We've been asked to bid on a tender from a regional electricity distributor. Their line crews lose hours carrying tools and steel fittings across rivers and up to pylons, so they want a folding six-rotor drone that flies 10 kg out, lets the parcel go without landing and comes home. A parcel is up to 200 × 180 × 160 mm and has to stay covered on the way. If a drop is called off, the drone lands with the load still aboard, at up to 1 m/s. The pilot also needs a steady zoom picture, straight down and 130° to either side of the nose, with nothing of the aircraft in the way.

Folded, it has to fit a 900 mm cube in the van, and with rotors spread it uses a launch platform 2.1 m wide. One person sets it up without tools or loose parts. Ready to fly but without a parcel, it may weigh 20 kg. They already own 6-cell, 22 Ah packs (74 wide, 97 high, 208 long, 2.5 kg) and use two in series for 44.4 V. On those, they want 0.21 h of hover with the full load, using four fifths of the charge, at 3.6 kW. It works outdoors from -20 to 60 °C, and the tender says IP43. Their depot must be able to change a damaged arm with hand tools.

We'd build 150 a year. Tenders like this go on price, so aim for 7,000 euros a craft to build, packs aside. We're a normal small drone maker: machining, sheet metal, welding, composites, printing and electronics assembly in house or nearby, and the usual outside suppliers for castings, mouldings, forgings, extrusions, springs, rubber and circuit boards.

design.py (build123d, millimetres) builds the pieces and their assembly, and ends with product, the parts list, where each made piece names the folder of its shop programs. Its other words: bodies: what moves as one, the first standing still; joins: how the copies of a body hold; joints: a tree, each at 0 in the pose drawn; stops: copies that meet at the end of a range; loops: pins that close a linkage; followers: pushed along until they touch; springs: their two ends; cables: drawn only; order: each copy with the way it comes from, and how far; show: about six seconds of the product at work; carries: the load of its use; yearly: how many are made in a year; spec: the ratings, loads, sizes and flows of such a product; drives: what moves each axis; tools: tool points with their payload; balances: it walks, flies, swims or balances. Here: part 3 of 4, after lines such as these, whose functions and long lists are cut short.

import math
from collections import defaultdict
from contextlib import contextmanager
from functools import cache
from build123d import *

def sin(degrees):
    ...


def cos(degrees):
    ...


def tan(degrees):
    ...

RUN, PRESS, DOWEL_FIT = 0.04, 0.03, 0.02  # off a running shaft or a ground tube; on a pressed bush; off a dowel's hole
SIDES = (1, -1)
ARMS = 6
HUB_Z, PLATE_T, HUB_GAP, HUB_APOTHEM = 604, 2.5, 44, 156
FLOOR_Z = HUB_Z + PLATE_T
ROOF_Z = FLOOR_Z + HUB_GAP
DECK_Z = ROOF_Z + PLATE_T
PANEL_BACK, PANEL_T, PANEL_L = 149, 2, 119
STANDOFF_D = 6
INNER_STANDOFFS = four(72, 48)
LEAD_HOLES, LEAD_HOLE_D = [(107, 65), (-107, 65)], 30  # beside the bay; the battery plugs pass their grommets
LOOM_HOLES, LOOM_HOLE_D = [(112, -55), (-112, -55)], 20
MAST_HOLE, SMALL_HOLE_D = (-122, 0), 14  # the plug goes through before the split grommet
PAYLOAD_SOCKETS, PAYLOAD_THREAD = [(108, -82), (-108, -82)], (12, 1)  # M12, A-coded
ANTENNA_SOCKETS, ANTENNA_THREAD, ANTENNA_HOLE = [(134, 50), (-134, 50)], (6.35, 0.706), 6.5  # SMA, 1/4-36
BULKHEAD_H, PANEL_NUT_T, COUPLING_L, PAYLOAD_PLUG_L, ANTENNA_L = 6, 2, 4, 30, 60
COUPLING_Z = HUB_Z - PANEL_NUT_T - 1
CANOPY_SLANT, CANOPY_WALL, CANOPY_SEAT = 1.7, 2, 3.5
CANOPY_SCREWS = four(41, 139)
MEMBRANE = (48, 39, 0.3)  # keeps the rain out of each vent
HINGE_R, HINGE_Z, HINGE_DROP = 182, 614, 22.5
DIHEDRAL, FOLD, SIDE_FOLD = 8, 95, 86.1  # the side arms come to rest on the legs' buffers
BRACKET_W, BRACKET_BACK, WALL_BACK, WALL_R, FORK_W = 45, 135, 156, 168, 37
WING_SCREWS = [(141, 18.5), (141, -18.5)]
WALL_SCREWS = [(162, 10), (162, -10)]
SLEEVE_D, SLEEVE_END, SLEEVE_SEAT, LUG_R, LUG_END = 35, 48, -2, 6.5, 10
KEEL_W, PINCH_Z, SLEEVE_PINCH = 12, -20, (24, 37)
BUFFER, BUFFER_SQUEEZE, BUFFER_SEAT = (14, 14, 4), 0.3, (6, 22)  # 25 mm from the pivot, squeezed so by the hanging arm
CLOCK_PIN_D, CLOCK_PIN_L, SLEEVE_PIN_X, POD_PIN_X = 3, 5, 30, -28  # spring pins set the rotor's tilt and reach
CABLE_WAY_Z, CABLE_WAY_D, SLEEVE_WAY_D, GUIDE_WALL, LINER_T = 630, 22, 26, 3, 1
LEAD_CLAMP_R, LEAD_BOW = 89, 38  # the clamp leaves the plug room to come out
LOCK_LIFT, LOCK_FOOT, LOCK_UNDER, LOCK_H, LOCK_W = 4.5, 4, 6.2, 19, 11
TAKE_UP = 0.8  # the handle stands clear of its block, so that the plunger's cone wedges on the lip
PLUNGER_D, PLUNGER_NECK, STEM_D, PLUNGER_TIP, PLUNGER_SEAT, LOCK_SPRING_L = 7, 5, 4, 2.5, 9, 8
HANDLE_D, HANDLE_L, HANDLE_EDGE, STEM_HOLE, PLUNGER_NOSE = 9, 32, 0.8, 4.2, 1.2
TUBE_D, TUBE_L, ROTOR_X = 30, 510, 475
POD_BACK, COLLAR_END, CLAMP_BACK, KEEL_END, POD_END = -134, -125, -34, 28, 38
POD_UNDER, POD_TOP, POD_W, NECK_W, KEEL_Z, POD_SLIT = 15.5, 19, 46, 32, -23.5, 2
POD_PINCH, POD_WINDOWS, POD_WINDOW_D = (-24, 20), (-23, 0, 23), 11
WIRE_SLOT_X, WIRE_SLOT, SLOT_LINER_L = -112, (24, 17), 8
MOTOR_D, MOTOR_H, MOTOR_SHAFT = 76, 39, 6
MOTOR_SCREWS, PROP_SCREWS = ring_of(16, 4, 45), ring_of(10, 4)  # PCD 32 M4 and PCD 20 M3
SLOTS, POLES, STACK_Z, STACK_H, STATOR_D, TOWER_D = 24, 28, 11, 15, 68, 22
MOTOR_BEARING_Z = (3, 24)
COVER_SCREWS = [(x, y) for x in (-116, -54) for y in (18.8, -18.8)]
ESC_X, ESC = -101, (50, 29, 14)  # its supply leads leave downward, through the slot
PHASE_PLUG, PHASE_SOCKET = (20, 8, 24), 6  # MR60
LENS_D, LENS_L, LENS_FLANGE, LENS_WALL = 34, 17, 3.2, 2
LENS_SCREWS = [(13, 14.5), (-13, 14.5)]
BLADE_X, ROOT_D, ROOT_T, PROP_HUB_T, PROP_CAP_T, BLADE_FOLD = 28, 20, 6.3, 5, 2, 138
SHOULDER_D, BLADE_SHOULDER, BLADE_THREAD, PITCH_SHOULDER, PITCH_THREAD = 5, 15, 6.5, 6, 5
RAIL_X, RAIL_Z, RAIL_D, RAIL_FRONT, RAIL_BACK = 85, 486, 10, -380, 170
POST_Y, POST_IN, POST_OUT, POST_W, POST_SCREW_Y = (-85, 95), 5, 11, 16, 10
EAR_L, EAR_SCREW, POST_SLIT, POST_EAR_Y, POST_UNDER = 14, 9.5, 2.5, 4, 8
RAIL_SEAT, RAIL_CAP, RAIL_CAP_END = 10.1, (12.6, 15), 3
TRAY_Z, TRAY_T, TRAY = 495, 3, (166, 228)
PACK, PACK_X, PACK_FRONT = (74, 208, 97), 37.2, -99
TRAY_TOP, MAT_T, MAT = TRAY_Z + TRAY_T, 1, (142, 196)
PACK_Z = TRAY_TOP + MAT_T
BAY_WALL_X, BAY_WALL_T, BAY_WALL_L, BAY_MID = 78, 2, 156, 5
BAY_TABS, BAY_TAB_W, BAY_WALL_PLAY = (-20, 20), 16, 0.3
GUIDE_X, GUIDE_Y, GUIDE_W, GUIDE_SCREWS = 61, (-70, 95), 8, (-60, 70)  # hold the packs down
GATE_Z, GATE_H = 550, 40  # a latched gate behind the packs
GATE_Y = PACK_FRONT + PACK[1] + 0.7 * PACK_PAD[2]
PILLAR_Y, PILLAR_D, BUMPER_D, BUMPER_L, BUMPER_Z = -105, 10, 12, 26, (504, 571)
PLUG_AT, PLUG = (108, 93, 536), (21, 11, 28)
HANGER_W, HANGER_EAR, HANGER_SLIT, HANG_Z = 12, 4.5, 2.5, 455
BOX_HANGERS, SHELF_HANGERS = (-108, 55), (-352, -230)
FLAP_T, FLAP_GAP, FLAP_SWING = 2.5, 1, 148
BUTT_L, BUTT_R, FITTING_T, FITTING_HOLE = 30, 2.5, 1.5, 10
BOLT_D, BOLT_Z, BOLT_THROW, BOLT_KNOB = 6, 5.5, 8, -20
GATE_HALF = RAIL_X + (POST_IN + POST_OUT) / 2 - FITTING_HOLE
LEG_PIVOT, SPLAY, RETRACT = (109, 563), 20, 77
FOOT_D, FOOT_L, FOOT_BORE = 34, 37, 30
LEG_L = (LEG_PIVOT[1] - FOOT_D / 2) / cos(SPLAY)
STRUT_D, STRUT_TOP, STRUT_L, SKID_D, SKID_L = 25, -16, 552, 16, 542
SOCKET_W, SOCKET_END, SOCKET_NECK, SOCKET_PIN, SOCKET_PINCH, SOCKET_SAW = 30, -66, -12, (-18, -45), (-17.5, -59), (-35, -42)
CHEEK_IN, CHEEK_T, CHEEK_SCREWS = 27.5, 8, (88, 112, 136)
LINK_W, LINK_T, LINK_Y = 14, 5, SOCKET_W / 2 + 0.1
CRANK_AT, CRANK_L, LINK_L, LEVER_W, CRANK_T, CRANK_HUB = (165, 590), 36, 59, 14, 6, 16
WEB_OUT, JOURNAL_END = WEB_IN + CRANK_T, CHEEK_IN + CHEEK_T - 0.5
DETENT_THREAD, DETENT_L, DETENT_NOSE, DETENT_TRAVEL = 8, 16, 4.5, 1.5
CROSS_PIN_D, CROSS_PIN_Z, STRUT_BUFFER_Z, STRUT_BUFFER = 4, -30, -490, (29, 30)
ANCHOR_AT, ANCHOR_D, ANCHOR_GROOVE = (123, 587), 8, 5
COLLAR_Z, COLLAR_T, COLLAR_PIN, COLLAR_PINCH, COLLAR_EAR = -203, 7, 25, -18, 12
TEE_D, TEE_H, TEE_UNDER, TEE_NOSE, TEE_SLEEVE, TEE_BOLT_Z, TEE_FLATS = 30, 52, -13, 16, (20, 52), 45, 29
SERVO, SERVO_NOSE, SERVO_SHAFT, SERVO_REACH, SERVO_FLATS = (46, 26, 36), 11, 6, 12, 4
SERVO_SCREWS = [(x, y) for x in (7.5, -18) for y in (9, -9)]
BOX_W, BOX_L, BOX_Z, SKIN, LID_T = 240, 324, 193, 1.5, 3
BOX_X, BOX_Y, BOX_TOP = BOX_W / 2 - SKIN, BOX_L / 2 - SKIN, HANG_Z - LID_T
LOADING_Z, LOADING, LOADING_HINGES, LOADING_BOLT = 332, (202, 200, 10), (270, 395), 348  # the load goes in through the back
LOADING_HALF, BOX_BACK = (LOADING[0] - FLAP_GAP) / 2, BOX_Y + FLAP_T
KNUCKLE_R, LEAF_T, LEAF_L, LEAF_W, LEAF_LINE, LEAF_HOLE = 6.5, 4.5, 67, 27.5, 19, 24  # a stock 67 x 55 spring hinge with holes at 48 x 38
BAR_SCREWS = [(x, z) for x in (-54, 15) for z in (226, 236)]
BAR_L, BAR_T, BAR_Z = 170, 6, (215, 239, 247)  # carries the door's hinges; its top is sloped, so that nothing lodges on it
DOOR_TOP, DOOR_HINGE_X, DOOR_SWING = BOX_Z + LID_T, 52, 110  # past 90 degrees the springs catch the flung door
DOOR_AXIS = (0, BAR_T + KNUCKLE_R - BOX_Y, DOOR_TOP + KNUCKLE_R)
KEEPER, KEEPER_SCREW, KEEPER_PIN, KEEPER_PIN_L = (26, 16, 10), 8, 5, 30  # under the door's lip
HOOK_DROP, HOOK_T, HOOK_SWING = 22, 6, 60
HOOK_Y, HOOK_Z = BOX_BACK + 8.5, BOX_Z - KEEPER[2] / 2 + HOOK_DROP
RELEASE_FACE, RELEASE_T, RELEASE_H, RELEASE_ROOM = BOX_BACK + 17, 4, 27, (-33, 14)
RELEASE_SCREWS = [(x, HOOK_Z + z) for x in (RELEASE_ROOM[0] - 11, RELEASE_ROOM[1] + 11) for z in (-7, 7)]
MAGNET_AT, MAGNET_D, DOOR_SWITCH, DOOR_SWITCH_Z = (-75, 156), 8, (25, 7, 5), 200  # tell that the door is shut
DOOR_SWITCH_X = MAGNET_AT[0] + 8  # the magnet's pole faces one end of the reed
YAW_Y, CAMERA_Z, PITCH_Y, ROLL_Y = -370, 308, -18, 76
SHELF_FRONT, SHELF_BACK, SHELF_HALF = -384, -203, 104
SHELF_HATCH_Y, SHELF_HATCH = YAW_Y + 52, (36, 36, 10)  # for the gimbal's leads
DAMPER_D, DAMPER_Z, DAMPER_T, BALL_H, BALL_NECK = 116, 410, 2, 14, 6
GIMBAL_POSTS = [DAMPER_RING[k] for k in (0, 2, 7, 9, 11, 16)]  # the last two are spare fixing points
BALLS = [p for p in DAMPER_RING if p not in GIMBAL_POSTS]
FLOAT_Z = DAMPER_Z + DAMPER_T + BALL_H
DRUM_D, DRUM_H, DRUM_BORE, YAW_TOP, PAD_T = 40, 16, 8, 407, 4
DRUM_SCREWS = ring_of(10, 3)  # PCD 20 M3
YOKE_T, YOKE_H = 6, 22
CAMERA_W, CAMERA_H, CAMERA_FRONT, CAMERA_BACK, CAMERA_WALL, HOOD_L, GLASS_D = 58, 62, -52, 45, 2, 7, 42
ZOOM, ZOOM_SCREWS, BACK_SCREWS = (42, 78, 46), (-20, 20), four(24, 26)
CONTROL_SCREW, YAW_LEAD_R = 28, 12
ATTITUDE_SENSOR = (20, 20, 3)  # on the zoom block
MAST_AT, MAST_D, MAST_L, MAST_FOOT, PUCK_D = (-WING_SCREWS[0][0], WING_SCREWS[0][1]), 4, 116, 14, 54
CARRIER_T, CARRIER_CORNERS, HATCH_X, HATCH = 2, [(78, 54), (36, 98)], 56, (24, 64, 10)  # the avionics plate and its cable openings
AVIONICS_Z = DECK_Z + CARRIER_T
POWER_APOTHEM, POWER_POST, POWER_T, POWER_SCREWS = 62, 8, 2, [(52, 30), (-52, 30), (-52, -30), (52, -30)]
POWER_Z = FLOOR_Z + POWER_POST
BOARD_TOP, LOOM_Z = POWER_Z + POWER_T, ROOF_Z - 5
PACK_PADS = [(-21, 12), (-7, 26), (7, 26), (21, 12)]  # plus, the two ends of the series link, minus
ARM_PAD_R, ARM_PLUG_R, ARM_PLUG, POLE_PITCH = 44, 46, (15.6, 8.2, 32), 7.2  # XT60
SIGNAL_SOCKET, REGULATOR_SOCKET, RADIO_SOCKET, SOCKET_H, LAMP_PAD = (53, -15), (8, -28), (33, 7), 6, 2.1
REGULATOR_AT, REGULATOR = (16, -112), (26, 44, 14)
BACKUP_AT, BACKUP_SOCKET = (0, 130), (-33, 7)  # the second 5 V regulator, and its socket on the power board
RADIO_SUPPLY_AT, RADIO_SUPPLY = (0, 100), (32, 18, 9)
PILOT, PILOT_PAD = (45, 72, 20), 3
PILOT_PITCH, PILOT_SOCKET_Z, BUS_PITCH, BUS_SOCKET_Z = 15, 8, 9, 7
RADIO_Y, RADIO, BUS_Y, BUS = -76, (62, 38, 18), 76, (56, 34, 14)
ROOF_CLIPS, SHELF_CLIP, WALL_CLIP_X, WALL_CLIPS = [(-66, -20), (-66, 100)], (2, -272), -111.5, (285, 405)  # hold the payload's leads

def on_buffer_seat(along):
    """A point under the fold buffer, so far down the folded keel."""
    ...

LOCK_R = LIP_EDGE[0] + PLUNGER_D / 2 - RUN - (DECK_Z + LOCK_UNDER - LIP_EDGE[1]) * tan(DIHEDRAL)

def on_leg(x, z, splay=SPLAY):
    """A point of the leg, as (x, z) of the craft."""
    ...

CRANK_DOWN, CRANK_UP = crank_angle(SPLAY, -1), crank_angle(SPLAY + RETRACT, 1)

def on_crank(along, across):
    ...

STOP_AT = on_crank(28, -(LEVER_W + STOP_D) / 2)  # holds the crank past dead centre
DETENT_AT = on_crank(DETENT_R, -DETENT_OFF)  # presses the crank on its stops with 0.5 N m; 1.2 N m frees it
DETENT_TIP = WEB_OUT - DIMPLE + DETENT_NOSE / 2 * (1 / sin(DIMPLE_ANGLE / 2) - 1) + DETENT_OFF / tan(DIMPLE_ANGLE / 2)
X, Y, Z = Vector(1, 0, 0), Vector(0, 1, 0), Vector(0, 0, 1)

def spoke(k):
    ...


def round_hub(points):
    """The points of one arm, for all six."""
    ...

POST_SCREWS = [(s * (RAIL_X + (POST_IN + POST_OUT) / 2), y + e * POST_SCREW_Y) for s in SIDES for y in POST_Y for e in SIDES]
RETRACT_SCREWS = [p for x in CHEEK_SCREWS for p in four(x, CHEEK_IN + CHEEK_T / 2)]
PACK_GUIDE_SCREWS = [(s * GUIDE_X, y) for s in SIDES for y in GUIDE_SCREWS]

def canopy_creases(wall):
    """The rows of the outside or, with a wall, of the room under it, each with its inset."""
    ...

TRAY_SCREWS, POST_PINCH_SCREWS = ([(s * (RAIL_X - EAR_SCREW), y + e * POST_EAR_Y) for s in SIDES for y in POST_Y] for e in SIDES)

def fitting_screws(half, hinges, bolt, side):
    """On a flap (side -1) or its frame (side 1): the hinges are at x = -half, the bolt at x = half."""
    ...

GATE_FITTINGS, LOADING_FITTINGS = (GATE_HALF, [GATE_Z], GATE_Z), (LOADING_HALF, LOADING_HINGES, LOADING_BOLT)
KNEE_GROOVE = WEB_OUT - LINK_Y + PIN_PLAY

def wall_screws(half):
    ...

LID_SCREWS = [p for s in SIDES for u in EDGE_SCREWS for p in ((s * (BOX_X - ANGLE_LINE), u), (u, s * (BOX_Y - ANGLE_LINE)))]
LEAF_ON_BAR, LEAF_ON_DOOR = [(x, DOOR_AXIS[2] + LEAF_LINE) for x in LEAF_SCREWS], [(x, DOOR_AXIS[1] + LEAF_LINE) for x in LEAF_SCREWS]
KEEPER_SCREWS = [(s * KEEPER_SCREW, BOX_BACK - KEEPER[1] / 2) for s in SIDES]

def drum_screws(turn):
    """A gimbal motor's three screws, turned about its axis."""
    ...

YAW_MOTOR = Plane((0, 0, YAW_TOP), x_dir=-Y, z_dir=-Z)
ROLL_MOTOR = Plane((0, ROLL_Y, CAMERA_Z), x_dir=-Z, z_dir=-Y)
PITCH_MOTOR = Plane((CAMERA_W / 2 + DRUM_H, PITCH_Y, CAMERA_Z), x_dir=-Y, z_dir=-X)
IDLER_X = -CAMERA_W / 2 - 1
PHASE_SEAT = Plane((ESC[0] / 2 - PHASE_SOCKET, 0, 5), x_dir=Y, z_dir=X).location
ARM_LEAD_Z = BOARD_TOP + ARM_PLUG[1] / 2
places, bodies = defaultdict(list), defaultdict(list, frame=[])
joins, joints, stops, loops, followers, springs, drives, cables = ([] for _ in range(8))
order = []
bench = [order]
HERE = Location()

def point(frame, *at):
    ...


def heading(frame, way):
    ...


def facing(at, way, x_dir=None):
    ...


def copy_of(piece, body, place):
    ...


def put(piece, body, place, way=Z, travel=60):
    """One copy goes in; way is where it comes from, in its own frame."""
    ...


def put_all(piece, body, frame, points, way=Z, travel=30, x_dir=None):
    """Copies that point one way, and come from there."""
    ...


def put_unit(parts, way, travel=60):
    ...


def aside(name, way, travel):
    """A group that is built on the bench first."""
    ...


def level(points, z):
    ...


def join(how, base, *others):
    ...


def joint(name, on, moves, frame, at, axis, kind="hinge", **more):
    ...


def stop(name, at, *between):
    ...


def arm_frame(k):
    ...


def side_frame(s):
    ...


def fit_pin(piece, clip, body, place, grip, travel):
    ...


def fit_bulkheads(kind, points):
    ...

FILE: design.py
def fit_flap(name, piece, face_y, fittings, frame_screw):
    """A flap that looks aft: two-part hinges on one side, and a spring bolt that shoots into its keep on the other."""
    (half, hinges, bolt_z), face, bolt_body = fittings, facing((0, face_y, 0), Y, -X), f"{name} bolt"
    latch, on_flap = face * Pos(half, bolt_z), fitting_screws(*fittings, -1)
    with aside(f"{name} set", Y, 80):
        leaf = put(piece, name, facing((0, face_y, 0), -Y, X))
        for z in hinges:
            put_unit([("Butt hinge fixed leaf", "frame", face * Pos(-half, z)), ("Butt hinge moving leaf", name, face * Pos(-half, z))], Y)
        housing, bolt = put_unit([("Spring bolt case", name, latch), ("Spring bolt", bolt_body, latch)], Y)
        put_all("Flush screw", name, face, level(on_flap, -FLAP_T), -Z)
        put_all("Lock nut", name, face, level(on_flap, FITTING_T), x_dir=X)
        if piece == "Battery gate":
            join("glue", leaf, *put_all("Pack pad", name, face, [(s * PACK_X, GATE_Z, -FLAP_T) for s in SIDES], -Z, x_dir=X))
    keep = put("Bolt keep", "frame", latch, X, 30)
    put_all(frame_screw, "frame", face, level(fitting_screws(*fittings, 1), FITTING_T))
    joint(name, "frame", name, face, (-half, hinges[0], BUTT_R), -Y, range=[0, FLAP_SWING], after={bolt_body: BOLT_THROW}, holds_by=[bolt, keep])
    joint(bolt_body, name, bolt_body, latch, (BOLT_KNOB, 0, BOLT_Z), -X, "slide", range=[0, BOLT_THROW])
    for at in (0, BOLT_THROW):
        stop(bolt_body, at, bolt, housing)


brackets, buffers = [], {}  # of each arm


def fit_lower_hub():
    plate = put("Lower hub plate", "frame", Pos(0, 0, HUB_Z))
    for piece, points in (("Large grommet", LEAD_HOLES), ("Grommet", LOOM_HOLES)):
        join("snap", plate, *put_all(piece, "frame", HERE, level(points, HUB_Z)))
    join("glue", plate, put("Hub mesh", "frame", Pos(0, 0, FLOOR_Z)))
    fit_bulkheads("Payload", PAYLOAD_SOCKETS)
    fit_bulkheads("Antenna", ANTENNA_SOCKETS)
    join("glue", plate, *[put("Lead clamp", "frame", spoke(k) * Pos(LEAD_CLAMP_R, 0, FLOOR_Z)) for k in range(ARMS)])
    top, toe = (Vector(r, 0, z) for r, z in map(on_buffer_seat, BUFFER_SEAT))
    for k in range(ARMS):
        with aside(f"bracket {k + 1}", Z, 60):
            bracket = put("Stop bracket" if k % 3 else "Hinge bracket", "frame", spoke(k))
            brackets.append(bracket)
            for s in SIDES:
                join("press", bracket, put("Hinge bush", "frame", spoke(k) * facing((HINGE_R, s * FORK_W / 2, HINGE_Z), s * Y), -Z, 12))
            join("glue", bracket, put("Hinge cable liner", "frame", spoke(k) * facing((WALL_BACK, 0, CABLE_WAY_Z), X), -Z))
            if k % 3:
                buffers[k] = put("Fold buffer", "frame", spoke(k) * facing((top + toe) / 2, Y.cross(top - toe), Y))
                join("glue", bracket, buffers[k])
    put_all("Hub standoff", "frame", HERE, level(INNER_STANDOFFS + CANOPY_SCREWS, FLOOR_Z), Z, 60)
    put_all("Frame screw", "frame", HERE, level(round_hub(WING_SCREWS + WALL_SCREWS) + INNER_STANDOFFS + CANOPY_SCREWS, HUB_Z), -Z)
    put_all("Board post", "frame", HERE, level(POWER_SCREWS, FLOOR_Z), Z, 60)
    put_all("Short screw", "frame", HERE, level(POWER_SCREWS, HUB_Z), -Z)


def fit_rail(s):
    """Posts and hangers are threaded onto the loose rail, which lines them up; the caps keep them on."""
    clamps = {y: ("Bay post", s) for y in POST_Y} | {y: ("Rail hanger", s) for y in BOX_HANGERS} | {y: ("Rail hanger", -s) for y in SHELF_HANGERS}
    with aside("left rail" if s > 0 else "right rail", -Z, 140):
        rail = put("Rail", "frame", facing((s * RAIL_X, RAIL_FRONT, RAIL_Z), Y))
        for y, (piece, side) in sorted(clamps.items()):
            join("clamp", rail, put(piece, "frame", Pos(s * RAIL_X, y, RAIL_Z) * side_frame(side), side * Y, RAIL_BACK - y + 20))
        for y, way in ((RAIL_FRONT, -Y), (RAIL_BACK, Y)):
            join("glue", rail, put("Rail cap", "frame", facing((s * RAIL_X, y, RAIL_Z), way) * Pos(0, 0, RAIL_CAP_END - RAIL_CAP[1])))


def fit_bay():
    for s in SIDES:
        put("Pack guide", "frame", Pos(s * GUIDE_X, 0, HUB_Z), -Z)
    put_all("Guide screw", "frame", HERE, level(PACK_GUIDE_SCREWS, FLOOR_Z))
    with aside("battery bay", -Z, 130):
        tray = put("Battery tray", "frame", Pos(0, 0, TRAY_Z))
        for s in SIDES:
            fit_rail(s)
        put_all("Flush screw", "frame", HERE, level(TRAY_SCREWS, TRAY_TOP))
        join("glue", tray, put("Tray mat", "frame", Pos(0, 0, TRAY_TOP)))
        join("press", put("Bay pillar", "frame", Pos(0, PILLAR_Y, TRAY_TOP)), *[put("Pillar sleeve", "frame", Pos(0, PILLAR_Y, z), Z, 120) for z in BUMPER_Z])
        put_all("Frame screw", "frame", HERE, [(0, PILLAR_Y, TRAY_Z)], -Z)
        for s in SIDES:
            with aside(f"bay wall {'left' if s > 0 else 'right'}", Z, 120):
                wall = put("Bay wall", "frame", facing((s * BAY_WALL_X - BAY_WALL_T / 2, BAY_MID, (TRAY_TOP + HUB_Z - BAY_WALL_PLAY) / 2), X, Y))
                join("glue", wall, put("Pack pad", "frame", facing((s * (BAY_WALL_X - BAY_WALL_T / 2), BAY_MID, GATE_Z), -s * X, Y)))
    put_all("Frame screw", "frame", HERE, level(POST_SCREWS + [(0, PILLAR_Y)], FLOOR_Z))
    put_all("Post pinch screw", "frame", HERE, level(POST_PINCH_SCREWS, RAIL_Z - POST_UNDER), -Z)


def fit_strut(leg, body):
    """The leg from its socket down to its feet; gives the buffer on which the folded arm rests."""
    skid_frame = leg * Pos(0, 0, -LEG_L)
    socket = put("Leg socket", body, leg)
    for e in SIDES:
        join("press", socket, put("Leg bush", body, leg * facing((0, e * SOCKET_W / 2, 0), -e * Y), -Z))
    strut = put("Strut", body, leg, -Z)
    join("press", socket, put("Strut spring pin", body, leg * facing((0, -SOCKET_W / 2, CROSS_PIN_Z), Y)))
    put_all("Pinch screw", body, leg, [(SOCKET_PINCH[0], KEEL_W / 2, SOCKET_PINCH[1])], Y)
    collar = put("Strut collar", body, leg * Pos(0, 0, COLLAR_Z), -Z, 400)
    put_all("Pinch screw", body, leg, [(COLLAR_PINCH, COLLAR_EAR / 2, COLLAR_Z)], Y)
    join("press", collar, put("Collar pin", body, leg * facing((COLLAR_PIN, -COLLAR_EAR / 2, COLLAR_Z), Y)))
    join("clamp", strut, socket, collar)
    buffer = put("Strut buffer", body, leg * Pos(0, 0, STRUT_BUFFER_Z), -Z, 130)
    join("press", strut, buffer)
    tee = put("Skid tee", body, skid_frame, -Z)
    put_all("Tee screw", body, skid_frame, [(-TEE_FLATS / 2, 0, TEE_BOLT_Z)], -X, 50)
    put_all("Large lock nut", body, skid_frame, [(TEE_FLATS / 2, 0, TEE_BOLT_Z)], X, x_dir=Z)
    sleeve = put("Tee sleeve", body, skid_frame * facing((0, 0, 0), Y))
    skid = put("Skid", body, skid_frame * facing((0, -SKID_L / 2, 0), Y), Z, 320)
    join("glue", tee, strut, sleeve)
    join("glue", sleeve, skid)
    for e in SIDES:
        join("press", skid, put("Skid foot", body, skid_frame * facing((0, e * (SKID_L / 2 - FOOT_BORE), 0), e * Y)))
    return buffer


def fit_leg(s, side):
    frame, ahead = side_frame(s), -s * Y
    leg = frame * Pos(LEG_PIVOT[0], 0, LEG_PIVOT[1]) * Rot(0, -SPLAY, 0)
    leg_body, crank_body, link_body, detent_body = (f"{side} {name}" for name in ("leg", "crank", "link", "detent"))
    knee, pin, along = on_crank(CRANK_L, 0), on_leg(*SOCKET_PIN), Vector(cos(CRANK_DOWN), 0, sin(CRANK_DOWN))
    outside, detent_mouth = CHEEK_IN + CHEEK_T, WEB_OUT + 0.2

    def at(xz, forward=0):
        return Vector(xz[0], 0, xz[1]) + ahead * forward

    def fit_cheek(e):
        cheek = put("Retract cheek", "frame", frame * Pos(e * ahead * (CHEEK_IN + CHEEK_T / 2)))
        stop_pin = put("Crank stop pin", "frame", frame * facing(at(STOP_AT, e * outside), -e * ahead))
        join("press", cheek, stop_pin, put("Crank bush", "frame", frame * facing(at(CRANK_AT, e * CHEEK_IN), e * ahead), -Z))
        return stop_pin

    with aside(f"{side} retract", s * X, 150):
        stop_pin = fit_cheek(1)
        servo = put_unit([("Servo case", "frame", frame * facing(at(CRANK_AT, outside), -ahead, X)),
                          ("Servo output", crank_body, frame * facing(at(CRANK_AT, outside), -ahead, along))], -Y)
        put_all("Countersunk screw", "frame", frame, [at((CRANK_AT[0] + x, CRANK_AT[1] + z), CHEEK_IN) for x, z in SERVO_SCREWS], -ahead)
        with aside(f"{side} landing leg", Y, 60):
            buffers[0 if s > 0 else ARMS // 2] = fit_strut(leg, leg_body)
            with aside(f"{side} toggle", heading(frame, at(knee) - at(pin)), 80):
                crank = put("Retract crank", crank_body, frame * facing(at(CRANK_AT), -Y, along))
                for e in SIDES:
                    seat = frame * facing(at(knee, e * WEB_OUT), -e * ahead, -along)
                    join("press", crank, put("Knee pin", crank_body, seat, -Z))
                    put("Retract link", link_body, frame * facing(at(knee, e * LINK_Y), e * ahead, at(pin) - at(knee)), -Z, 12)
                    put("Leg pin clip", crank_body, seat * Pos(0, 0, KNEE_GROOVE + 0.05), -X, 20)
            fit_pin("Link pin", "Leg pin clip", link_body, frame * facing(at(pin), -ahead, Z), 2 * (LINK_Y + LINK_T), 55)
        put("Spring anchor", "frame", frame * facing(at(ANCHOR_AT), -ahead))
        with aside(f"{side} rear cheek", Y, 60):
            fit_cheek(-1)
        for e in SIDES:
            put_all("Long screw", "frame", frame, [at(ANCHOR_AT, e * outside)], e * ahead)
        fit_pin("Leg pin", "Leg pin clip", "frame", frame * facing(at(LEG_PIVOT), -ahead, Z), 2 * outside, 160)
        housing, nose = put_unit([("Detent body", "frame", frame * facing(at(DETENT_AT, -detent_mouth), -ahead)),
                                  ("Detent nose", detent_body, frame * facing(at(DETENT_AT, -DETENT_TIP), -ahead))], Y)
    put_all("Frame screw", "frame", HERE, level([p for p in RETRACT_SCREWS if p[0] * s > 0], FLOOR_Z))
    hooked = at(on_leg(COLLAR_PIN, COLLAR_Z))
    spring = copy_of("Leg spring", leg_body, frame * facing(hooked, at(ANCHOR_AT) - hooked, Y) * Rot(0, 0, 90))
    bench[-1].append({"put": [spring], "in_place": "opened"})
    springs.append({"copy": spring, "from": [leg_body, point(frame, hooked)], "to": ["frame", point(frame, at(ANCHOR_AT))]})

    joint(f"{side} retract", "frame", crank_body, frame, at(CRANK_AT), -Y, range=[0, CRANK_SWING])
    joint(f"{side} knee", crank_body, link_body, frame, at(knee, LINK_Y + LINK_T / 2), -Y)
    joint(f"{side} leg", "frame", leg_body, frame, at(LEG_PIVOT), -Y)
    loops.append({"between": [link_body, leg_body], "at": point(frame, at(pin)), "axis": [0, 1, 0]})
    stop(f"{side} retract", 0, crank, stop_pin)
    flush = round(detent_mouth - DETENT_TIP, 2)
    joint(detent_body, "frame", detent_body, frame, at(DETENT_AT, -CHEEK_IN), -ahead, "slide", range=[round(flush - DETENT_TRAVEL, 2), flush])
    for end in joints[-1]["range"]:
        stop(detent_body, end, nose, housing)
    followers.append({"joint": detent_body, "between": [nose, crank], "toward": -1})
    drives.append({"joint": f"{side} retract", "by": servo, "rated": 2, "peak": 4.1, "speed": 35})


CRANK_SWING = round(CRANK_UP - CRANK_DOWN, 1)  # lifts the leg by RETRACT


def pack_lead_way(s):
    """Where a pack's leads rise in the hub, the standoff that they straddle, and the ways along and across their run."""
    rise, post = (Vector(s * x, y, LOOM_Z - 7) for x, y in (LEAD_HOLES[0], INNER_STANDOFFS[0]))
    inward = (post - rise).normalized()
    return rise, post, inward, s * Z.cross(inward)

def close_hub():
    top = POWER_Z + POWER_T
    with aside("power board", Z, 60):
        board = put("Power board", "frame", Pos(0, 0, POWER_Z))
        for k in range(ARMS):  # only the socket is soldered; the plug pulls out of it, but is drawn as one with it
            join("solder", board, put("Arm plug", "frame", spoke(k) * facing((ARM_PLUG_R, 0, top + ARM_PLUG[1] / 2), X, Y), Y))
    put_all("Short screw", "frame", HERE, level(POWER_SCREWS, top))
    for s in SIDES:
        _, post, inward, outboard = pack_lead_way(s)
        bench[-1].append({"put": [copy_of("Cable tie", "frame", facing(post + inward * STANDOFF_D / 2, inward, outboard))], "in_place": "tied"})
    join("glue", "Lower hub plate-1", put("Radio regulator", "frame", Pos(*RADIO_SUPPLY_AT, FLOOR_Z)))
    for s, piece in zip(SIDES, ("Regulator 12 V", "Regulator 5 V")):
        join("glue", "Lower hub plate-1", put(piece, "frame", Pos(s * REGULATOR_AT[0], REGULATOR_AT[1], FLOOR_Z)))  # on mounting tape that peels off
    join("glue", "Lower hub plate-1", put("Regulator 5 V", "frame", Pos(*BACKUP_AT, FLOOR_Z) * Rot(0, 0, 90)))
    for k in range(ARMS):
        put("Ribbed panel", "frame", spoke(k) * facing((0, PANEL_BACK, FLOOR_Z + HUB_GAP / 2), Y, -X), Y)
    join("snap", put("Upper hub plate", "frame", Pos(0, 0, ROOF_Z)), put("Small grommet", "frame", Pos(*MAST_HOLE, ROOF_Z)))
    put_all("Frame screw", "frame", HERE, level([p for p in round_hub(WING_SCREWS) if math.dist(p, MAST_AT) > 1], DECK_Z))


def fit_rotor(k, pod, arm_body):
    n, hand = k + 1, SIDES[k % 2]
    rotor_body, motor = f"rotor {n}", pod * Pos(0, 0, POD_TOP)
    parts = [("Motor stator", arm_body, motor), ("Motor rotor", rotor_body, motor), ("Motor winding", arm_body, motor)]
    for z in MOTOR_BEARING_Z:
        parts += [("Motor bearing outer ring", arm_body, motor * Pos(0, 0, z)), ("Motor bearing inner ring", rotor_body, motor * Pos(0, 0, z))]
    stator, rotor, *_ = put_unit(parts, heading(pod, Z))
    put_all("Motor screw", arm_body, pod, level(MOTOR_SCREWS, POD_UNDER), -Z, 60)
    joint(f"rotor {n}", arm_body, rotor_body, motor, (0, 0, STACK_Z), hand * Z)
    drives.append({"joint": f"rotor {n}", "by": [stator, rotor], "rated": 1.6, "peak": 3, "speed": 5670 * 6})
    hub = motor * Pos(0, 0, MOTOR_H) * Rot(0, 0, 90)
    pivots, root = [(s * BLADE_X, 0) for s in SIDES], PROP_HUB_T + 1
    with aside(f"propeller {n}", heading(pod, Z), 60):
        put("Propeller hub", rotor_body, hub)
        put_all("Blade washer", rotor_body, hub, level(pivots, PROP_HUB_T))
        roots = [hub * side_frame(s) * Pos(BLADE_X, 0, root + ROOT_T / 2) for s in SIDES]
        blades = [put("Propeller blade CCW" if hand > 0 else "Propeller blade CW", f"blade {n}{letter}", place) for letter, place in zip("ab", roots)]
        waves = put_all("Blade wave washer", rotor_body, hub, level(pivots, root + ROOT_T))
        put("Propeller cap", rotor_body, hub * Pos(0, 0, BLADE_SHOULDER - PROP_CAP_T))
        put_all("Blade shoulder screw", rotor_body, hub, level(pivots, BLADE_SHOULDER))
        put_all("Large lock nut", rotor_body, hub, level(pivots, 0), -Z)
    put_all("Medium screw", rotor_body, hub, level(PROP_SCREWS, PROP_HUB_T))
    for letter, place, blade, wave in zip("ab", roots, blades, waves):
        joint(f"blade fold {n}{letter}", rotor_body, f"blade {n}{letter}", place, (0, 0, 0), Z, range=[-BLADE_FOLD, BLADE_FOLD], holds_by=[wave, blade])


def fit_arm(k):
    n, arm = k + 1, arm_frame(k)
    body, lock_body, pod, lock = f"arm {n}", f"lock {n}", arm * Pos(ROTOR_X, 0, 0), spoke(k) * Pos(LOCK_R, 0, DECK_Z)
    with aside(f"arm set {n}", heading(arm, X), 80):
        mount = put("Pod mount", body, pod)
        arm_tube = put("Arm tube", body, arm, -X, 190)
        join("press", mount, put("Tube spring pin", body, pod * Pos(POD_PIN_X, 0, POD_TOP - CLOCK_PIN_L - 0.5)))
        put_all("Pinch screw", body, pod, [(x, KEEL_W / 2, PINCH_Z) for x in POD_PINCH], Y)
        join("glue", mount, put("Slot liner", body, pod * Pos(WIRE_SLOT_X, 0, POD_TOP)))
        join("glue", mount, put("Speed controller", body, pod * Pos(ESC_X, 0, POD_TOP)))  # on thermal tape that peels off
        put("Phase plug", body, pod * Pos(ESC_X, 0, POD_TOP) * PHASE_SEAT)  # on the motor's leads
        fit_rotor(k, pod, body)
        put("Controller cover", body, pod * Pos(0, 0, POD_TOP))
        put_all("Cover screw", body, pod, level(COVER_SCREWS, POD_UNDER), -Z)
        tip = pod * facing((POD_END, 0, 0), X, Y)
        put("Lamp board", body, tip)
        put("Lamp lens", body, tip)
        put_all("Lens screw", body, tip, level(LENS_SCREWS, LENS_FLANGE))
        sleeve = put("Arm sleeve", body, arm, -X, 70)
        join("press", sleeve, put("Tube spring pin", body, arm * Pos(SLEEVE_PIN_X, 0, SLEEVE_D / 2 - CLOCK_PIN_L)))
        join("glue", sleeve, put("Sleeve cable liner", body, arm, -X))
        put_all("Pinch screw", body, arm, [(x, KEEL_W / 2, PINCH_Z) for x in SLEEVE_PINCH], Y)
        join("clamp", arm_tube, mount, sleeve)
    fit_pin("Hinge pin", "Hinge pin clip", "frame", spoke(k) * facing((HINGE_R, 0, HINGE_Z), Y, -X), BRACKET_W, 60)
    with aside(f"arm lock set {n}", Z, 60):
        lock_block = put("Lock block", "frame", lock)
        spring = put("Lock spring", "frame", lock * Pos(0, 0, PLUNGER_SEAT), -Z)
        plunger = put("Lock plunger", lock_body, lock, -Z)
        put("Lock handle", lock_body, lock * facing((0, 0, LOCK_H + TAKE_UP + HANDLE_D / 2), X, Z), X)  # screwed on with thread lock
    put_all("Long screw", "frame", spoke(k), level(WALL_SCREWS, DECK_Z + LOCK_FOOT))
    springs.append({"copy": spring, "from": [lock_body, point(lock, 0, 0, PLUNGER_SEAT)], "to": ["frame", point(lock, 0, 0, PLUNGER_SEAT + LOCK_SPRING_L)]})
    joint(f"arm lock {n}", "frame", lock_body, lock, (0, 0, PLUNGER_SEAT), Z, "slide", range=[0, LOCK_LIFT])
    stop(f"arm lock {n}", 0, plunger, sleeve)
    stop(f"arm lock {n}", LOCK_LIFT, plunger, lock_block)
    joint(f"arm fold {n}", "frame", body, spoke(k), (HINGE_R, 0, HINGE_Z), Y, range=[0, fold_of(k)], after={f"arm lock {n}": LOCK_LIFT, **stowed(k)}, holds_by=[plunger, sleeve])
    stop(f"arm fold {n}", 0, sleeve, brackets[k])
    stop(f"arm fold {n}", fold_of(k), sleeve if k % 3 else mount, buffers[k])


def fold_of(k):
    return FOLD if k % 3 else SIDE_FOLD


def stowed(k):
    """Both blades laid along their arm."""
    return {f"blade fold {k + 1}a": 90, f"blade fold {k + 1}b": -90}


def fit_box():
    """The box comes off with its four hanger screws and its plug."""
    ends = [(s * BOX_X, e * BOX_Y) for s, e in ((-1, -1), (1, -1), (1, 1), (-1, 1))]
    front, back = facing((0, -BOX_Y, 0), -Y, X), facing((0, BOX_BACK, 0), -Y, X)
    shaft = facing((0, RELEASE_FACE, HOOK_Z), -Y, X)
    with aside("cargo box", -Z, 60):
        join("glue", put("Box roof", "frame", Pos(0, 0, BOX_TOP)), *put_all("Cable clip", "frame", HERE, level(ROOF_CLIPS, HANG_Z), x_dir=X))
        for k, half in enumerate((BOX_X, BOX_Y) * 2):
            put("Edge angle", "frame", Rot(0, 0, 90 * k) * facing((half, 0, BOX_TOP), -Y, -X), Y)
        put_all("Short screw", "frame", HERE, level(LID_SCREWS, HANG_Z))
        for s in SIDES:
            wall = facing((s * BOX_X, 0, 0), s * X, s * Y)
            put("Box side", "frame", wall)
            for k, (x, y) in enumerate(ends):
                if x * s > 0:
                    put("Corner angle", "frame", Pos(x, y) * Rot(0, 0, 90 * k), -Z, 280)
            put_all("Wall screw", "frame", wall, level(wall_screws(BOX_Y), SKIN))
        front_wall = put("Box front", "frame", front)
        put_all("Wall screw", "frame", front, level(wall_screws(BOX_X), SKIN))
        with aside("back wall", Y, 60):
            back_wall = put("Box back", "frame", back)
            with aside("door release", Y, 60):
                put("Release bracket", "frame", HERE)
                servo = put_unit([("Servo case", "frame", shaft), ("Servo output", "door hook", shaft)], Y)
                put_all("Countersunk screw", "frame", shaft, level(SERVO_SCREWS, RELEASE_T))
                hook = put("Door hook", "door hook", facing((0, HOOK_Y, HOOK_Z), -Y, X))
                put_all("Set screw", "door hook", HERE, [(0, HOOK_Y, HOOK_Z + (SERVO_FLATS - RUN) / 2 + 5)])  # only keeps the hook on its flats
            put_all("Countersunk screw", "frame", back, level(RELEASE_SCREWS, FLAP_T))
            put_all("Lock nut", "frame", back, level(RELEASE_SCREWS, -RELEASE_T), -Z)
            join("glue", back_wall, *put_all("Cable clip", "frame", back, [(WALL_CLIP_X, z, 0) for z in WALL_CLIPS], -Z, x_dir=X))
            join("glue", back_wall, *put_all("Door switch", "frame", back, [(DOOR_SWITCH_X, DOOR_SWITCH_Z, 0)], -Z, x_dir=X))
        put_all("Short screw", "frame", back, level(wall_screws(BOX_X), 0), -Z)
        fit_flap("loading hatch", "Loading hatch", BOX_BACK, LOADING_FITTINGS, "Frame screw")
    put_all("Hanger screw", "frame", HERE, [(s * RAIL_X, y, BOX_TOP) for s in SIDES for y in BOX_HANGERS], -Z)
    with aside("door set", -Z, 80):
        door = put("Drop door", "door", Pos(0, 0, BOX_Z))
        join("glue", door, put("Door magnet", "door", Pos(*MAGNET_AT, BOX_Z)))
        keeper = put("Door keeper", "door", Pos(0, BOX_BACK - KEEPER[1] / 2, BOX_Z - KEEPER[2]), -Z)
        pin = put("Keeper pin", "door", facing((0, BOX_BACK - KEEPER[1], HOOK_Z - HOOK_DROP), Y))
        join("press", keeper, pin)
        put_all("Flush screw", "door", HERE, level(KEEPER_SCREWS, DOOR_TOP))
        for s in SIDES:
            hinge = Pos(DOOR_AXIS) * Pos(s * DOOR_HINGE_X, 0, 0) * Rot(0, 0, 180)
            put_unit([("Door hinge fixed leaf", "frame", hinge), ("Door hinge moving leaf", "door", hinge)], Z)
        put_all("Hinge screw", "door", HERE, level(LEAF_ON_DOOR, DOOR_TOP + LEAF_T))
        put_all("Hinge nut", "door", HERE, level(LEAF_ON_DOOR, BOX_Z), -Z)
        put("Hinge bar", "frame", Pos(0, -BOX_Y, 0), -Y)
        put_all("Short hinge screw", "frame", front, level(LEAF_ON_BAR, -BAR_T - LEAF_T), -Z)
    order[-1] = {"put": order[-1]["put"], "path": [[20, 0, 0], [0, 0, -80]]}  # its pin enters the hook from the side
    put_all("Short screw", "frame", front, level(BAR_SCREWS, SKIN))
    joint("door hook", "frame", "door hook", HERE, (0, HOOK_Y, HOOK_Z), Y, range=[0, HOOK_SWING])
    drives.append({"joint": "door hook", "by": servo, "rated": 2, "peak": 4.1, "speed": 120})
    # A load of 1 kg or more pushes the door open. The springs in the hinges shut it again, with 0.9 N m against its 0.6 of weight,
    # and the hook swings back only once the door switch has closed.
    joint("drop door", "frame", "door", HERE, (DOOR_HINGE_X, *DOOR_AXIS[1:]), -X, range=[0, DOOR_SWING], after={"door hook": HOOK_SWING}, holds_by=[hook, pin], lifted=True)
    stop("drop door", 0, door, back_wall)
    stop("drop door", DOOR_SWING, door, front_wall)


GIMBAL = Pos(0, YAW_Y, 0)
CAMERA = GIMBAL * Pos(0, PITCH_Y, CAMERA_Z)


def fit_gimbal_motor(axis, plane, on, moves, swing, way=Z):
    place = GIMBAL * plane.location
    motor = put_unit([("Gimbal motor stator", on, place), ("Gimbal motor rotor", moves, place)], heading(place, way))
    joint(f"gimbal {axis}", on, moves, place, (0, 0, DRUM_H / 2), Z, range=[-swing, swing])
    drives.append({"joint": f"gimbal {axis}", "by": motor, "rated": 0.12, "peak": 0.25, "speed": 180})  # direct drive: it turns back as fast as the craft turns


def screw_gimbal_motor(plane, body, on_rotor, travel=30):
    put_all("Frame screw", body, GIMBAL * plane.location, level(DRUM_SCREWS, DRUM_H + PAD_T if on_rotor else -PAD_T), Z if on_rotor else -Z, travel)


def fit_gimbal():
    with aside("gimbal camera", -Z, 60):
        ring = put("Damper ring", "frame", GIMBAL * Pos(0, 0, DAMPER_Z))
        put_all("Gimbal standoff", "frame", GIMBAL, level(GIMBAL_POSTS[:4], DAMPER_Z + DAMPER_T))
        put_all("Spare gimbal standoff", "frame", GIMBAL, level(GIMBAL_POSTS[4:], DAMPER_Z + DAMPER_T))
        put_all("Frame screw", "frame", GIMBAL, level(GIMBAL_POSTS, DAMPER_Z), -Z)
        balls = put_all("Damper ball", "frame", GIMBAL, level(BALLS, DAMPER_Z + DAMPER_T))
        with aside("yaw drive", Z, 80):
            plate = put("Damper plate", "frame", GIMBAL * Pos(0, 0, FLOAT_Z))
            put("Yaw housing", "frame", GIMBAL * facing((0, 0, YAW_TOP), Z, -Y), -Z)
            fit_gimbal_motor("yaw", YAW_MOTOR, "frame", "gimbal yaw arm", 150)
            put_all("Yaw screw", "frame", GIMBAL, level(drum_screws(-90), FLOAT_Z + DAMPER_T))
            put("Gimbal controller", "frame", GIMBAL * Pos(0, 0, FLOAT_Z + DAMPER_T))
            put_all("Frame screw", "frame", GIMBAL, [(s * CONTROL_SCREW, 0, FLOAT_Z) for s in SIDES], -Z)
        join("snap", ring, *balls)
        join("snap", plate, *balls)
        with aside("shelf", Z, 60):
            shelf = put("Camera shelf", "frame", Pos(0, 0, BOX_TOP))
            join("snap", shelf, put("Shelf edge strip", "frame", Pos(0, SHELF_HATCH_Y, BOX_TOP)))
            join("glue", shelf, put("Cable clip", "frame", Pos(*SHELF_CLIP, HANG_Z)))
        put_all("Frame screw", "frame", GIMBAL, level(GIMBAL_POSTS[:4], HANG_Z))
        put("Yaw arm", "gimbal yaw arm", GIMBAL, -Z)
        screw_gimbal_motor(YAW_MOTOR, "gimbal yaw arm", True)
        fit_gimbal_motor("roll", ROLL_MOTOR, "gimbal yaw arm", "gimbal roll yoke", 85)
        screw_gimbal_motor(ROLL_MOTOR, "gimbal yaw arm", False)
        yoke = put("Roll yoke", "gimbal roll yoke", GIMBAL, -Y)
        screw_gimbal_motor(ROLL_MOTOR, "gimbal roll yoke", True)
        seat = CAMERA * facing((IDLER_X, 0, 0), -X)
        outer, _ = put_unit([("Pitch bearing outer ring", "gimbal roll yoke", seat), ("Pitch bearing inner ring", "camera", seat)], X, 20)
        join("glue", yoke, outer)
        with aside("camera head", -Y, 120):
            shell = put("Camera shell", "camera", CAMERA)
            join("press", shell, put("Pitch insert", "camera", CAMERA * facing((-CAMERA_W / 2, 0, 0), -X)))  # knurled and melted in
            join("glue", shell, put("Camera window", "camera", CAMERA * facing((0, CAMERA_FRONT - HOOD_L + 4, 0), -Y)))
            fit_gimbal_motor("pitch", PITCH_MOTOR, "gimbal roll yoke", "camera", 90, -Z)
            screw_gimbal_motor(PITCH_MOTOR, "camera", True, 12)
            with aside("zoom block", Y, 110):
                join("glue", put("Zoom camera module", "camera", CAMERA), put("Attitude sensor", "camera", CAMERA * Pos(0, 0, ZOOM[2] / 2)))
            put_all("Countersunk screw", "camera", CAMERA, [(0, y, -CAMERA_H / 2) for y in ZOOM_SCREWS], -Z)
            rear = CAMERA * facing((0, CAMERA_BACK, 0), Y, X)
            put("Camera back", "camera", rear)
            put_all("Cover screw", "camera", rear, level(BACK_SCREWS, 3))
        screw_gimbal_motor(PITCH_MOTOR, "gimbal roll yoke", False)
        put_all("Pitch shoulder screw", "camera", CAMERA, [(-CAMERA_W / 2 - PITCH_SHOULDER, 0, 0)], -X, 40)
        join("press", yoke, put("Blanking plug", "gimbal roll yoke", CAMERA * facing((-CAMERA_W / 2 - DRUM_H - YOKE_T, 0, 0), X), -Z))
    put_all("Hanger screw", "frame", HERE, [(s * RAIL_X, y, BOX_TOP) for s in SIDES for y in SHELF_HANGERS], -Z)


def connect_payloads():
    for place in places["Rail hanger"]:
        put_all("Long screw", "frame", place, [(EAR_SCREW, 0, HANGER_EAR)])
    put_all("Payload plug", "frame", HERE, level(PAYLOAD_SOCKETS, COUPLING_Z), -Z)
    put_all("Radio antenna", "frame", HERE, level(ANTENNA_SOCKETS, COUPLING_Z), -Z)  # outboard of the box, in sight of the ground


def fit_avionics():
    with aside("avionics", Z, 60):
        plate = put("Avionics plate", "frame", Pos(0, 0, DECK_Z))
        join("snap", plate, *put_all("Hatch edge strip", "frame", HERE, [(s * HATCH_X, 0, DECK_Z) for s in SIDES], x_dir=X))
        pad, *units = [put(piece, "frame", Pos(0, y, AVIONICS_Z)) for piece, y in (("Damping pad", 0), ("Radio", RADIO_Y), ("Bus hub", BUS_Y))]
        join("glue", plate, pad, *units)  # on mounting tape that peels off
        join("glue", pad, put("Flight controller", "frame", Pos(0, 0, AVIONICS_Z + PILOT_PAD)))
    put_all("Medium screw", "frame", HERE, level(INNER_STANDOFFS, AVIONICS_Z))
    join("glue", "Upper hub plate-1", put("Canopy seal", "frame", Pos(0, 0, DECK_Z)))
    with aside("canopy", Z, 60):
        canopy = put("Canopy", "frame", Pos(0, 0, DECK_Z))
        for s in SIDES:
            low, high = (Vector(0, s * (half_l - inset), DECK_Z + z) for z, _, half_l, _, inset in canopy_creases(CANOPY_WALL)[2:])
            slope = (high - low).normalized()
            join("glue", canopy, put("Vent membrane", "frame", facing(low + slope * (MEMBRANE[1] / 2 + 0.1), (s * X).cross(slope), X)))
    put_all("Long screw", "frame", HERE, level(CANOPY_SCREWS, DECK_Z + CANOPY_SEAT))
    foot = Pos(*MAST_AT, DECK_Z)
    put("Mast stud", "frame", foot * Pos(0, 0, 8))
    base = put("Mast base", "frame", foot)
    mast = put("Mast", "frame", foot * Pos(0, 0, MAST_FOOT))
    join("glue", mast, base, put("Antenna puck", "frame", foot * Pos(0, 0, MAST_FOOT + MAST_L)))


def fit_batteries():
    """Each pack slides in from behind up to the pillar, and the gate's pad presses it there."""
    names = "left battery", "right battery"
    packs = [put("Battery", name, Pos(s * PACK_X, PACK_FRONT, PACK_Z), Y, 300) for s, name in zip(SIDES, names)]
    put_all("Gate jamb", "frame", HERE, [(s * (GATE_HALF + FITTING_HOLE), POST_Y[1] + POST_W / 2, GATE_Z) for s in SIDES], Y, x_dir=X)
    fit_flap("battery gate", "Battery gate", GATE_Y + FLAP_T, GATE_FITTINGS, "Jamb screw")
    for s, name, pack, pad in zip(SIDES, names, packs, reversed(bodies["battery gate"])):
        joint(name, "frame", name, HERE, (s * PACK_X, BAY_MID, PACK_Z), Y, "slide", range=[0, PACK[1] + 50], comes_out=True,
              after={"battery gate bolt": BOLT_THROW, "battery gate": FLAP_SWING}, holds_by=[pad, pack])
        stop(name, 0, pack, "Pillar sleeve-1")
    for s in SIDES:  # each pair hangs on its leads, and is drawn mated as one piece
        put("Battery plug", "frame", Pos(s * PLUG_AT[0], PLUG_AT[1], PLUG_AT[2] - PLUG[2] / 2), s * X)


fit_lower_hub()
fit_bay()
fit_leg(1, "left")
fit_leg(-1, "right")
close_hub()
for arm_index in range(ARMS):
    fit_arm(arm_index)
fit_box()
fit_gimbal()
connect_payloads()
fit_avionics()
fit_batteries()


# ======================================================================== Cables
PLUS, MINUS, SIGNAL = "#b01c1c rubber", "black rubber", "#2a2a2c rubber"


def lead(d, finish, *runs):
    """A cable through the corners of each run (body, frame, corners), bent as widely as they allow."""
    corners = [(body, (frame * Pos(*at)).position) for body, frame, *path in runs for at in path]
    legs = [b - a for (_, a), (_, b) in zip(corners, corners[1:])]
    turns = [0, *(tan(a.get_angle(b) / 2) + 1e-6 for a, b in zip(legs, legs[1:])), 0]
    room = [leg.length / (a + b + 1e-6) for leg, a, b in zip(legs, turns, turns[1:])]
    stations = [(*corners[0], legs[0])]
    for k, (body, at) in enumerate(corners[1:-1]):
        reach = min(room[k], room[k + 1], 8 * d) * turns[k + 1]
        stations += [(body, at - legs[k].normalized() * reach, legs[k]), (body, at + legs[k + 1].normalized() * reach, legs[k + 1])]
    stations.append((*corners[-1], legs[-1]))
    kept = [a for a, b in zip(stations, stations[1:]) if (a[1] - b[1]).length > 0.3] + stations[-1:]
    cables.append({"d": d, "finish": finish, "through": [[body, point(HERE, at), heading(HERE, way)] for body, at, way in kept]})


def fixed(d, finish, *corners):
    lead(d, finish, ("frame", HERE, *corners))


def cores(count, d, *runs):
    """Leads that lie side by side."""
    for k in range(count):
        shift = Pos(Vector(1, 1, 1) * (0.37 * d * (2 * k + 1 - count)))
        lead(d, MINUS, *[(body, shift * frame, *path) for body, frame, *path in runs])


def fixed_pair(*corners):
    cores(2, 1.6, ("frame", HERE, *corners))


def servo_lead(*corners):
    """Plus, minus and the command, 22 AWG."""
    cores(3, 1.3, ("frame", HERE, *corners))


def wire_arm(k):
    body, hub, arm = f"arm {k + 1}", spoke(k), arm_frame(k)
    pod, outlet = arm * Pos(ROTOR_X, 0, 0), ESC_X + ESC[0] / 2 - PHASE_SOCKET + PHASE_PLUG[2]
    plug_end, way = ARM_PLUG_R + ARM_PLUG[2], CABLE_WAY_Z
    bow_in, bow_out = LEAD_CLAMP_R + 16, LEAD_CLAMP_R + 42
    for s, finish in zip(SIDES, (PLUS, MINUS)):
        y = s * POLE_PITCH / 2  # the bow behind the clamp holds 44 mm, of which the folding arm takes 32
        lead(4, finish, ("frame", hub, (plug_end, y, ARM_LEAD_Z), (LEAD_CLAMP_R + 3, y, ARM_LEAD_Z), (bow_in, y, ARM_LEAD_Z), (bow_in, s * LEAD_BOW, way - 4),
                         (bow_out, s * LEAD_BOW, way), (bow_out, y, way), (WALL_BACK, y, way)),
             (body, arm, (SLEEVE_END, y, -3)), (body, pod, (WIRE_SLOT_X + 2, y, -3), (WIRE_SLOT_X + 2, y, POD_TOP)))
        lead(1.2, finish, (body, pod, (WIRE_SLOT_X + 7, -s * LAMP_PAD, POD_TOP), (WIRE_SLOT_X + 7, -s * LAMP_PAD, 0), (POD_END, -s * LAMP_PAD, 0)))
    lead(2, SIGNAL, ("frame", hub, (*SIGNAL_SOCKET, BOARD_TOP + SOCKET_H), (*SIGNAL_SOCKET, way + 2), (85, -15, way + 4), (110, 39, way + 6), (130, 0, way + 5), (WALL_BACK, 0, way + 5)),
         (body, arm, (SLEEVE_END, 0, 3)), (body, pod, (WIRE_SLOT_X - 5, 0, 3), (WIRE_SLOT_X - 5, 0, POD_TOP)))
    for y in (-4.5, 0, 4.5):
        lead(3.5, MINUS, (body, pod, (outlet, y, POD_TOP + 3.4), (1 - MOTOR_D / 2, y, POD_TOP + 2.7)))


def wire_batteries():
    """The craft's leads stay outside the posts, clear of the packs' way."""
    (x, y, z), half, low = PLUG_AT, PLUG[2] / 2, PACK_Z + 4
    for (pad_x, pad_y), e in zip(PACK_PADS, (1, -1, -1, 1)):
        s = math.copysign(1, pad_x)
        pole, root, behind = s * (x + 5 * e), s * (PACK_X + 15 - 5 * e), PACK_FRONT + PACK[1]
        fixed(6, MINUS, (root, behind, low), (root, behind + 25 + 4 * e, low), (pole, behind + 25 + 4 * e, low), (pole, y, low), (pole, y, z - half))
        rise, post, inward, outboard = pack_lead_way(s)
        rise, post = rise + outboard * 6 * e, post + outboard * 6 * e
        fixed(6, MINUS, (pole, y, z + half), (pole, y, z + half + 12), (rise.X, rise.Y, HUB_Z - 12), tuple(rise), tuple(post + inward * 16),
              (pad_x, pad_y, rise.Z), (pad_x, pad_y, BOARD_TOP))


def pilot_socket(s, n):
    return s * (PILOT[0] / 2 - 2), (n - 1.5) * PILOT_PITCH, AVIONICS_Z + PILOT_PAD + PILOT_SOCKET_Z


def bus_socket(s, n):
    return s * (BUS[0] / 2 - 2), BUS_Y + (n - 1) * BUS_PITCH, AVIONICS_Z + BUS_SOCKET_Z


def out_to(socket, x):
    """Leaves a socket sideways."""
    return [socket, (x, *socket[1:])]


def wire_avionics():
    (x, y), top = REGULATOR_AT, FLOOR_Z + REGULATOR[2]
    for s in SIDES:
        socket = s * REGULATOR_SOCKET[0], REGULATOR_SOCKET[1]
        fixed_pair((*socket, BOARD_TOP + 10), (*socket, LOOM_Z - 8), (s * 8, y + 16, LOOM_Z - 8), (s * 8, y + 16, top))
    five, twelve, radio = pilot_socket(-1, 0), bus_socket(1, 0), (RADIO[0] / 2, RADIO_Y, AVIONICS_Z + 7)
    fixed_pair(*out_to(five, -HATCH_X), (-HATCH_X, five[1], LOOM_Z), (-x, y, LOOM_Z), (-x, y, top))
    cores(2, 2.4, ("frame", HERE, *out_to(twelve, 49), (49, 24, AVIONICS_Z + 14), (49, 16, LOOM_Z), (x, y, LOOM_Z), (x, y, top)))
    (u, v), lid = RADIO_SUPPLY_AT, FLOOR_Z + RADIO_SUPPLY[2]
    fixed_pair((*RADIO_SOCKET, BOARD_TOP + 7), (*RADIO_SOCKET, BOARD_TOP + 14), (u - 8, v, BOARD_TOP + 14), (u - 8, v, lid))
    fixed_pair(*out_to(radio, 52), (52, -24, radio[2]), (52, -24, LOOM_Z), (u + 8, v, LOOM_Z), (u + 8, v, lid))
    (a, b), (p, q), run = BACKUP_SOCKET, BACKUP_AT, BOARD_TOP + 12  # pack voltage out, 5 V back, and ground
    cores(3, 1.3, ("frame", HERE, (a, b, BOARD_TOP + SOCKET_H), (a, b, run), (p - 10, q, run), (p - 10, q, top)))
    for s, at in zip(SIDES, ANTENNA_SOCKETS):
        port = s * radio[0], RADIO_Y + 5, AVIONICS_Z + 13
        fixed(1.8, SIGNAL, *out_to(port, s * 64), (s * 64, -10, port[2]), (s * 64, -10, LOOM_Z), (*at, LOOM_Z), (*at, FLOOR_Z + BULKHEAD_H))
    fixed(2, SIGNAL, *out_to(pilot_socket(1, 0), 42), *reversed(out_to((radio[0], RADIO_Y + 10, radio[2]), 42)))
    fixed(2, SIGNAL, *out_to(pilot_socket(-1, 3), -40), *reversed(out_to(bus_socket(-1, 0), -40)))
    motors, mast = pilot_socket(-1, 2), pilot_socket(-1, 1)
    fixed(3, SIGNAL, *out_to(motors, -48), (-48, motors[1], LOOM_Z - 1), (0, 0, LOOM_Z - 1), (0, 0, BOARD_TOP + SOCKET_H))
    beside = MAST_AT[0] + 2, MAST_AT[1] + 2.1
    fixed(1.6, SIGNAL, *out_to(mast, -HATCH_X), (-HATCH_X, mast[1], LOOM_Z - 3), (*MAST_HOLE, LOOM_Z - 4), (*MAST_HOLE, DECK_Z + 7),
          (beside[0] + 6, beside[1], DECK_Z + 10), (*beside, DECK_Z + 42), (*beside, DECK_Z + MAST_FOOT + MAST_L - 8))

    def from_the_bus(s, n, x, y):
        """From the bus hub, through a hatch, and across the hub."""
        hatch = s * (HATCH_X + 7 * (n - 1))
        return [*out_to(bus_socket(s, n), hatch), (hatch, 22, AVIONICS_Z + BUS_SOCKET_Z), (hatch, 8, LOOM_Z + 2), (x, y, LOOM_Z)]

    for s, (x, y), socket in zip(SIDES, LOOM_HOLES, PAYLOAD_SOCKETS):
        servo_lead(*from_the_bus(s, 2, x, y), (x, y, CRANK_AT[1] - 5), (s * (CRANK_AT[0] + SERVO_NOSE - SERVO[0]), y, CRANK_AT[1] - 5))
        servo_lead(*from_the_bus(s, 1, *socket), (*socket, FLOOR_Z + BULKHEAD_H))
    x, y = PAYLOAD_SOCKETS[0]
    fixed(3, SIGNAL, *out_to((radio[0], RADIO_Y - 10, radio[2]), 59), (59, -22, AVIONICS_Z + 10), (59, -22, LOOM_Z - 3), (x - 3, y, LOOM_Z - 3), (x - 3, y, FLOOR_Z + BULKHEAD_H))


def wire_payloads():
    """Each payload's leads end in its plug. The box's stay outside, where the load cannot rub them."""
    (x, y), plug_end, lying = PAYLOAD_SOCKETS[0], COUPLING_Z - PAYLOAD_PLUG_L, HANG_Z + 2.7

    def to_the_gimbal(e):
        return [(x + e - 2, y, plug_end), (x + e - 2, y, RAIL_Z + 10), (RAIL_X + e, -140, RAIL_Z + 8), (RAIL_X - 16 + e, -180, RAIL_Z + 5),
                (40 + e, SHELF_BACK - 15, lying + 1), (e, SHELF_BACK - 45, lying), (e, YAW_Y + 60, lying), (e, YAW_Y + 38, FLOAT_Z + 12), (e, YAW_Y + 22, FLOAT_Z + 12)]

    def down_the_box(e):
        (clip_x, first), (_, last), wall, line = *ROOF_CLIPS, BOX_BACK + 2.7, WALL_CLIP_X + e
        return [(e - x, y, plug_end), (e - x, y, lying + 6), (clip_x + e, first - 20, lying), (clip_x + e, last + 15, lying), (line, 140, lying + 1), (line, wall + 1.5, lying + 1),
                (line, wall, WALL_CLIPS[1] - 12), (line, wall + 11, LOADING_BOLT + 15), (line, wall + 11, LOADING_BOLT - 15), (line, wall, WALL_CLIPS[0] + 12), (line, wall, HOOK_Z + 25)]

    servo_lead(*to_the_gimbal(0))
    fixed(3, SIGNAL, *to_the_gimbal(3.5))
    servo, switch = (SERVO_NOSE - SERVO[0], RELEASE_FACE + 12, HOOK_Z), (DOOR_SWITCH_X - DOOR_SWITCH[0] / 2, BOX_BACK + 2.5, DOOR_SWITCH_Z)
    servo_lead(*down_the_box(1.8), *reversed(out_to(servo, servo[0] - 30)))
    cores(2, 1, ("frame", HERE, *down_the_box(-1.8), *reversed(out_to(switch, switch[0] - 10))))


def wire_gimbal():
    """The leads run through the hollow shafts, so that the joints only twist them."""
    under, groove = FLOAT_Z + DAMPER_T + 3, YAW_TOP - DRUM_H - 2.6
    cores(2, 0.8, ("frame", GIMBAL, (0, YAW_LEAD_R, under), (0, YAW_LEAD_R, YAW_TOP)))

    def yaw_run(x, z):
        return ("frame", GIMBAL, (x, -1, under), (x, -1, FLOAT_Z)), ("gimbal yaw arm", GIMBAL, (x, -1, groove), (x, ROLL_Y - 9, groove), (x, ROLL_Y + 8, groove - 17), (x, ROLL_Y + 8, z))

    def roll_run(x, z, y):
        inner, back = CAMERA_W / 2 + DRUM_H, ROLL_Y - DRUM_H - 12
        return "gimbal roll yoke", GIMBAL, (x, back, z), (inner - 15, back, z), (inner - 2, back - 13, z), (inner - 2, PITCH_Y + 36, z), (inner + 2.2, PITCH_Y + 24, z), (inner + 2.2, y, z)

    cores(2, 0.8, *yaw_run(0, CAMERA_Z + 7), ("gimbal yaw arm", GIMBAL, (0, ROLL_Y, CAMERA_Z + 7)))
    cores(2, 0.8, *yaw_run(1.7, CAMERA_Z + 1), roll_run(1.7, CAMERA_Z + 1, PITCH_Y + 13), ("gimbal roll yoke", CAMERA, (CAMERA_W / 2 + DRUM_H, 9, 1)))
    cores(2, 0.8, *yaw_run(-1.7, CAMERA_Z - 1), roll_run(-1.7, CAMERA_Z - 1, PITCH_Y - 1), ("camera", CAMERA, (ZOOM[0] / 2, -1, -1)))
    beside, board = ZOOM[0] / 2 + 2, (ZOOM[2] + ATTITUDE_SENSOR[2]) / 2 + 0.5
    cores(2, 0.8, *yaw_run(0, CAMERA_Z), roll_run(0, CAMERA_Z, PITCH_Y + 1), ("camera", CAMERA, (beside, 1, 0), (beside, 1, 3.5), (beside, 1, board), (ATTITUDE_SENSOR[0] / 2, 1, board)))


for arm_index in range(ARMS):
    wire_arm(arm_index)
wire_batteries()
wire_avionics()
wire_payloads()
wire_gimbal()

# ======================================================================== Materials and bought names
MATT_BLACK = "matt black anodised"
BLACK, TUBE_GREY = "#1e1e20 plastic", "#303032 plastic"
CARBON = ("phenolic laminate", "#262628 plastic")
BOX = ("phenolic laminate", "#323234 plastic")
ALLOY, HARD_ALLOY = ("aluminium 6061-T6", MATT_BLACK), ("aluminium 7075-T6", MATT_BLACK)
ANGLE = ("aluminium 6063-T6", "grey anodised aluminium")
NYLON, PRINTED = ("PA6-GF30", BLACK), ("PA12", BLACK)
BLADE = ("PA6-GF30", TUBE_GREY)
WINDOW = ("glass", "#30343e plastic")
BRONZE, HARD_STAINLESS = ("phosphor bronze", "bronze"), ("stainless steel 420", "stainless steel")
RUBBER, SILICONE = ("rubber EPDM", "black rubber"), ("silicone", "black rubber")

MOTOR = "brushless outrunner motor 6815, 180 rpm/V, 44.4 V, 60 A, 2400 W, 24N28P, two 696 ball bearings, sensorless"
SERVO_UNIT = "servo actuator 12 V, 4.1 N m, steel gearbox 350:1, 6 mm shaft with two flats, with magnetic encoder and driver"
SPRING_HINGE = "self-closing spring hinge 67 x 55, anodised aluminium, 0.45 N m shut, 1.3 N m at 180 degrees"
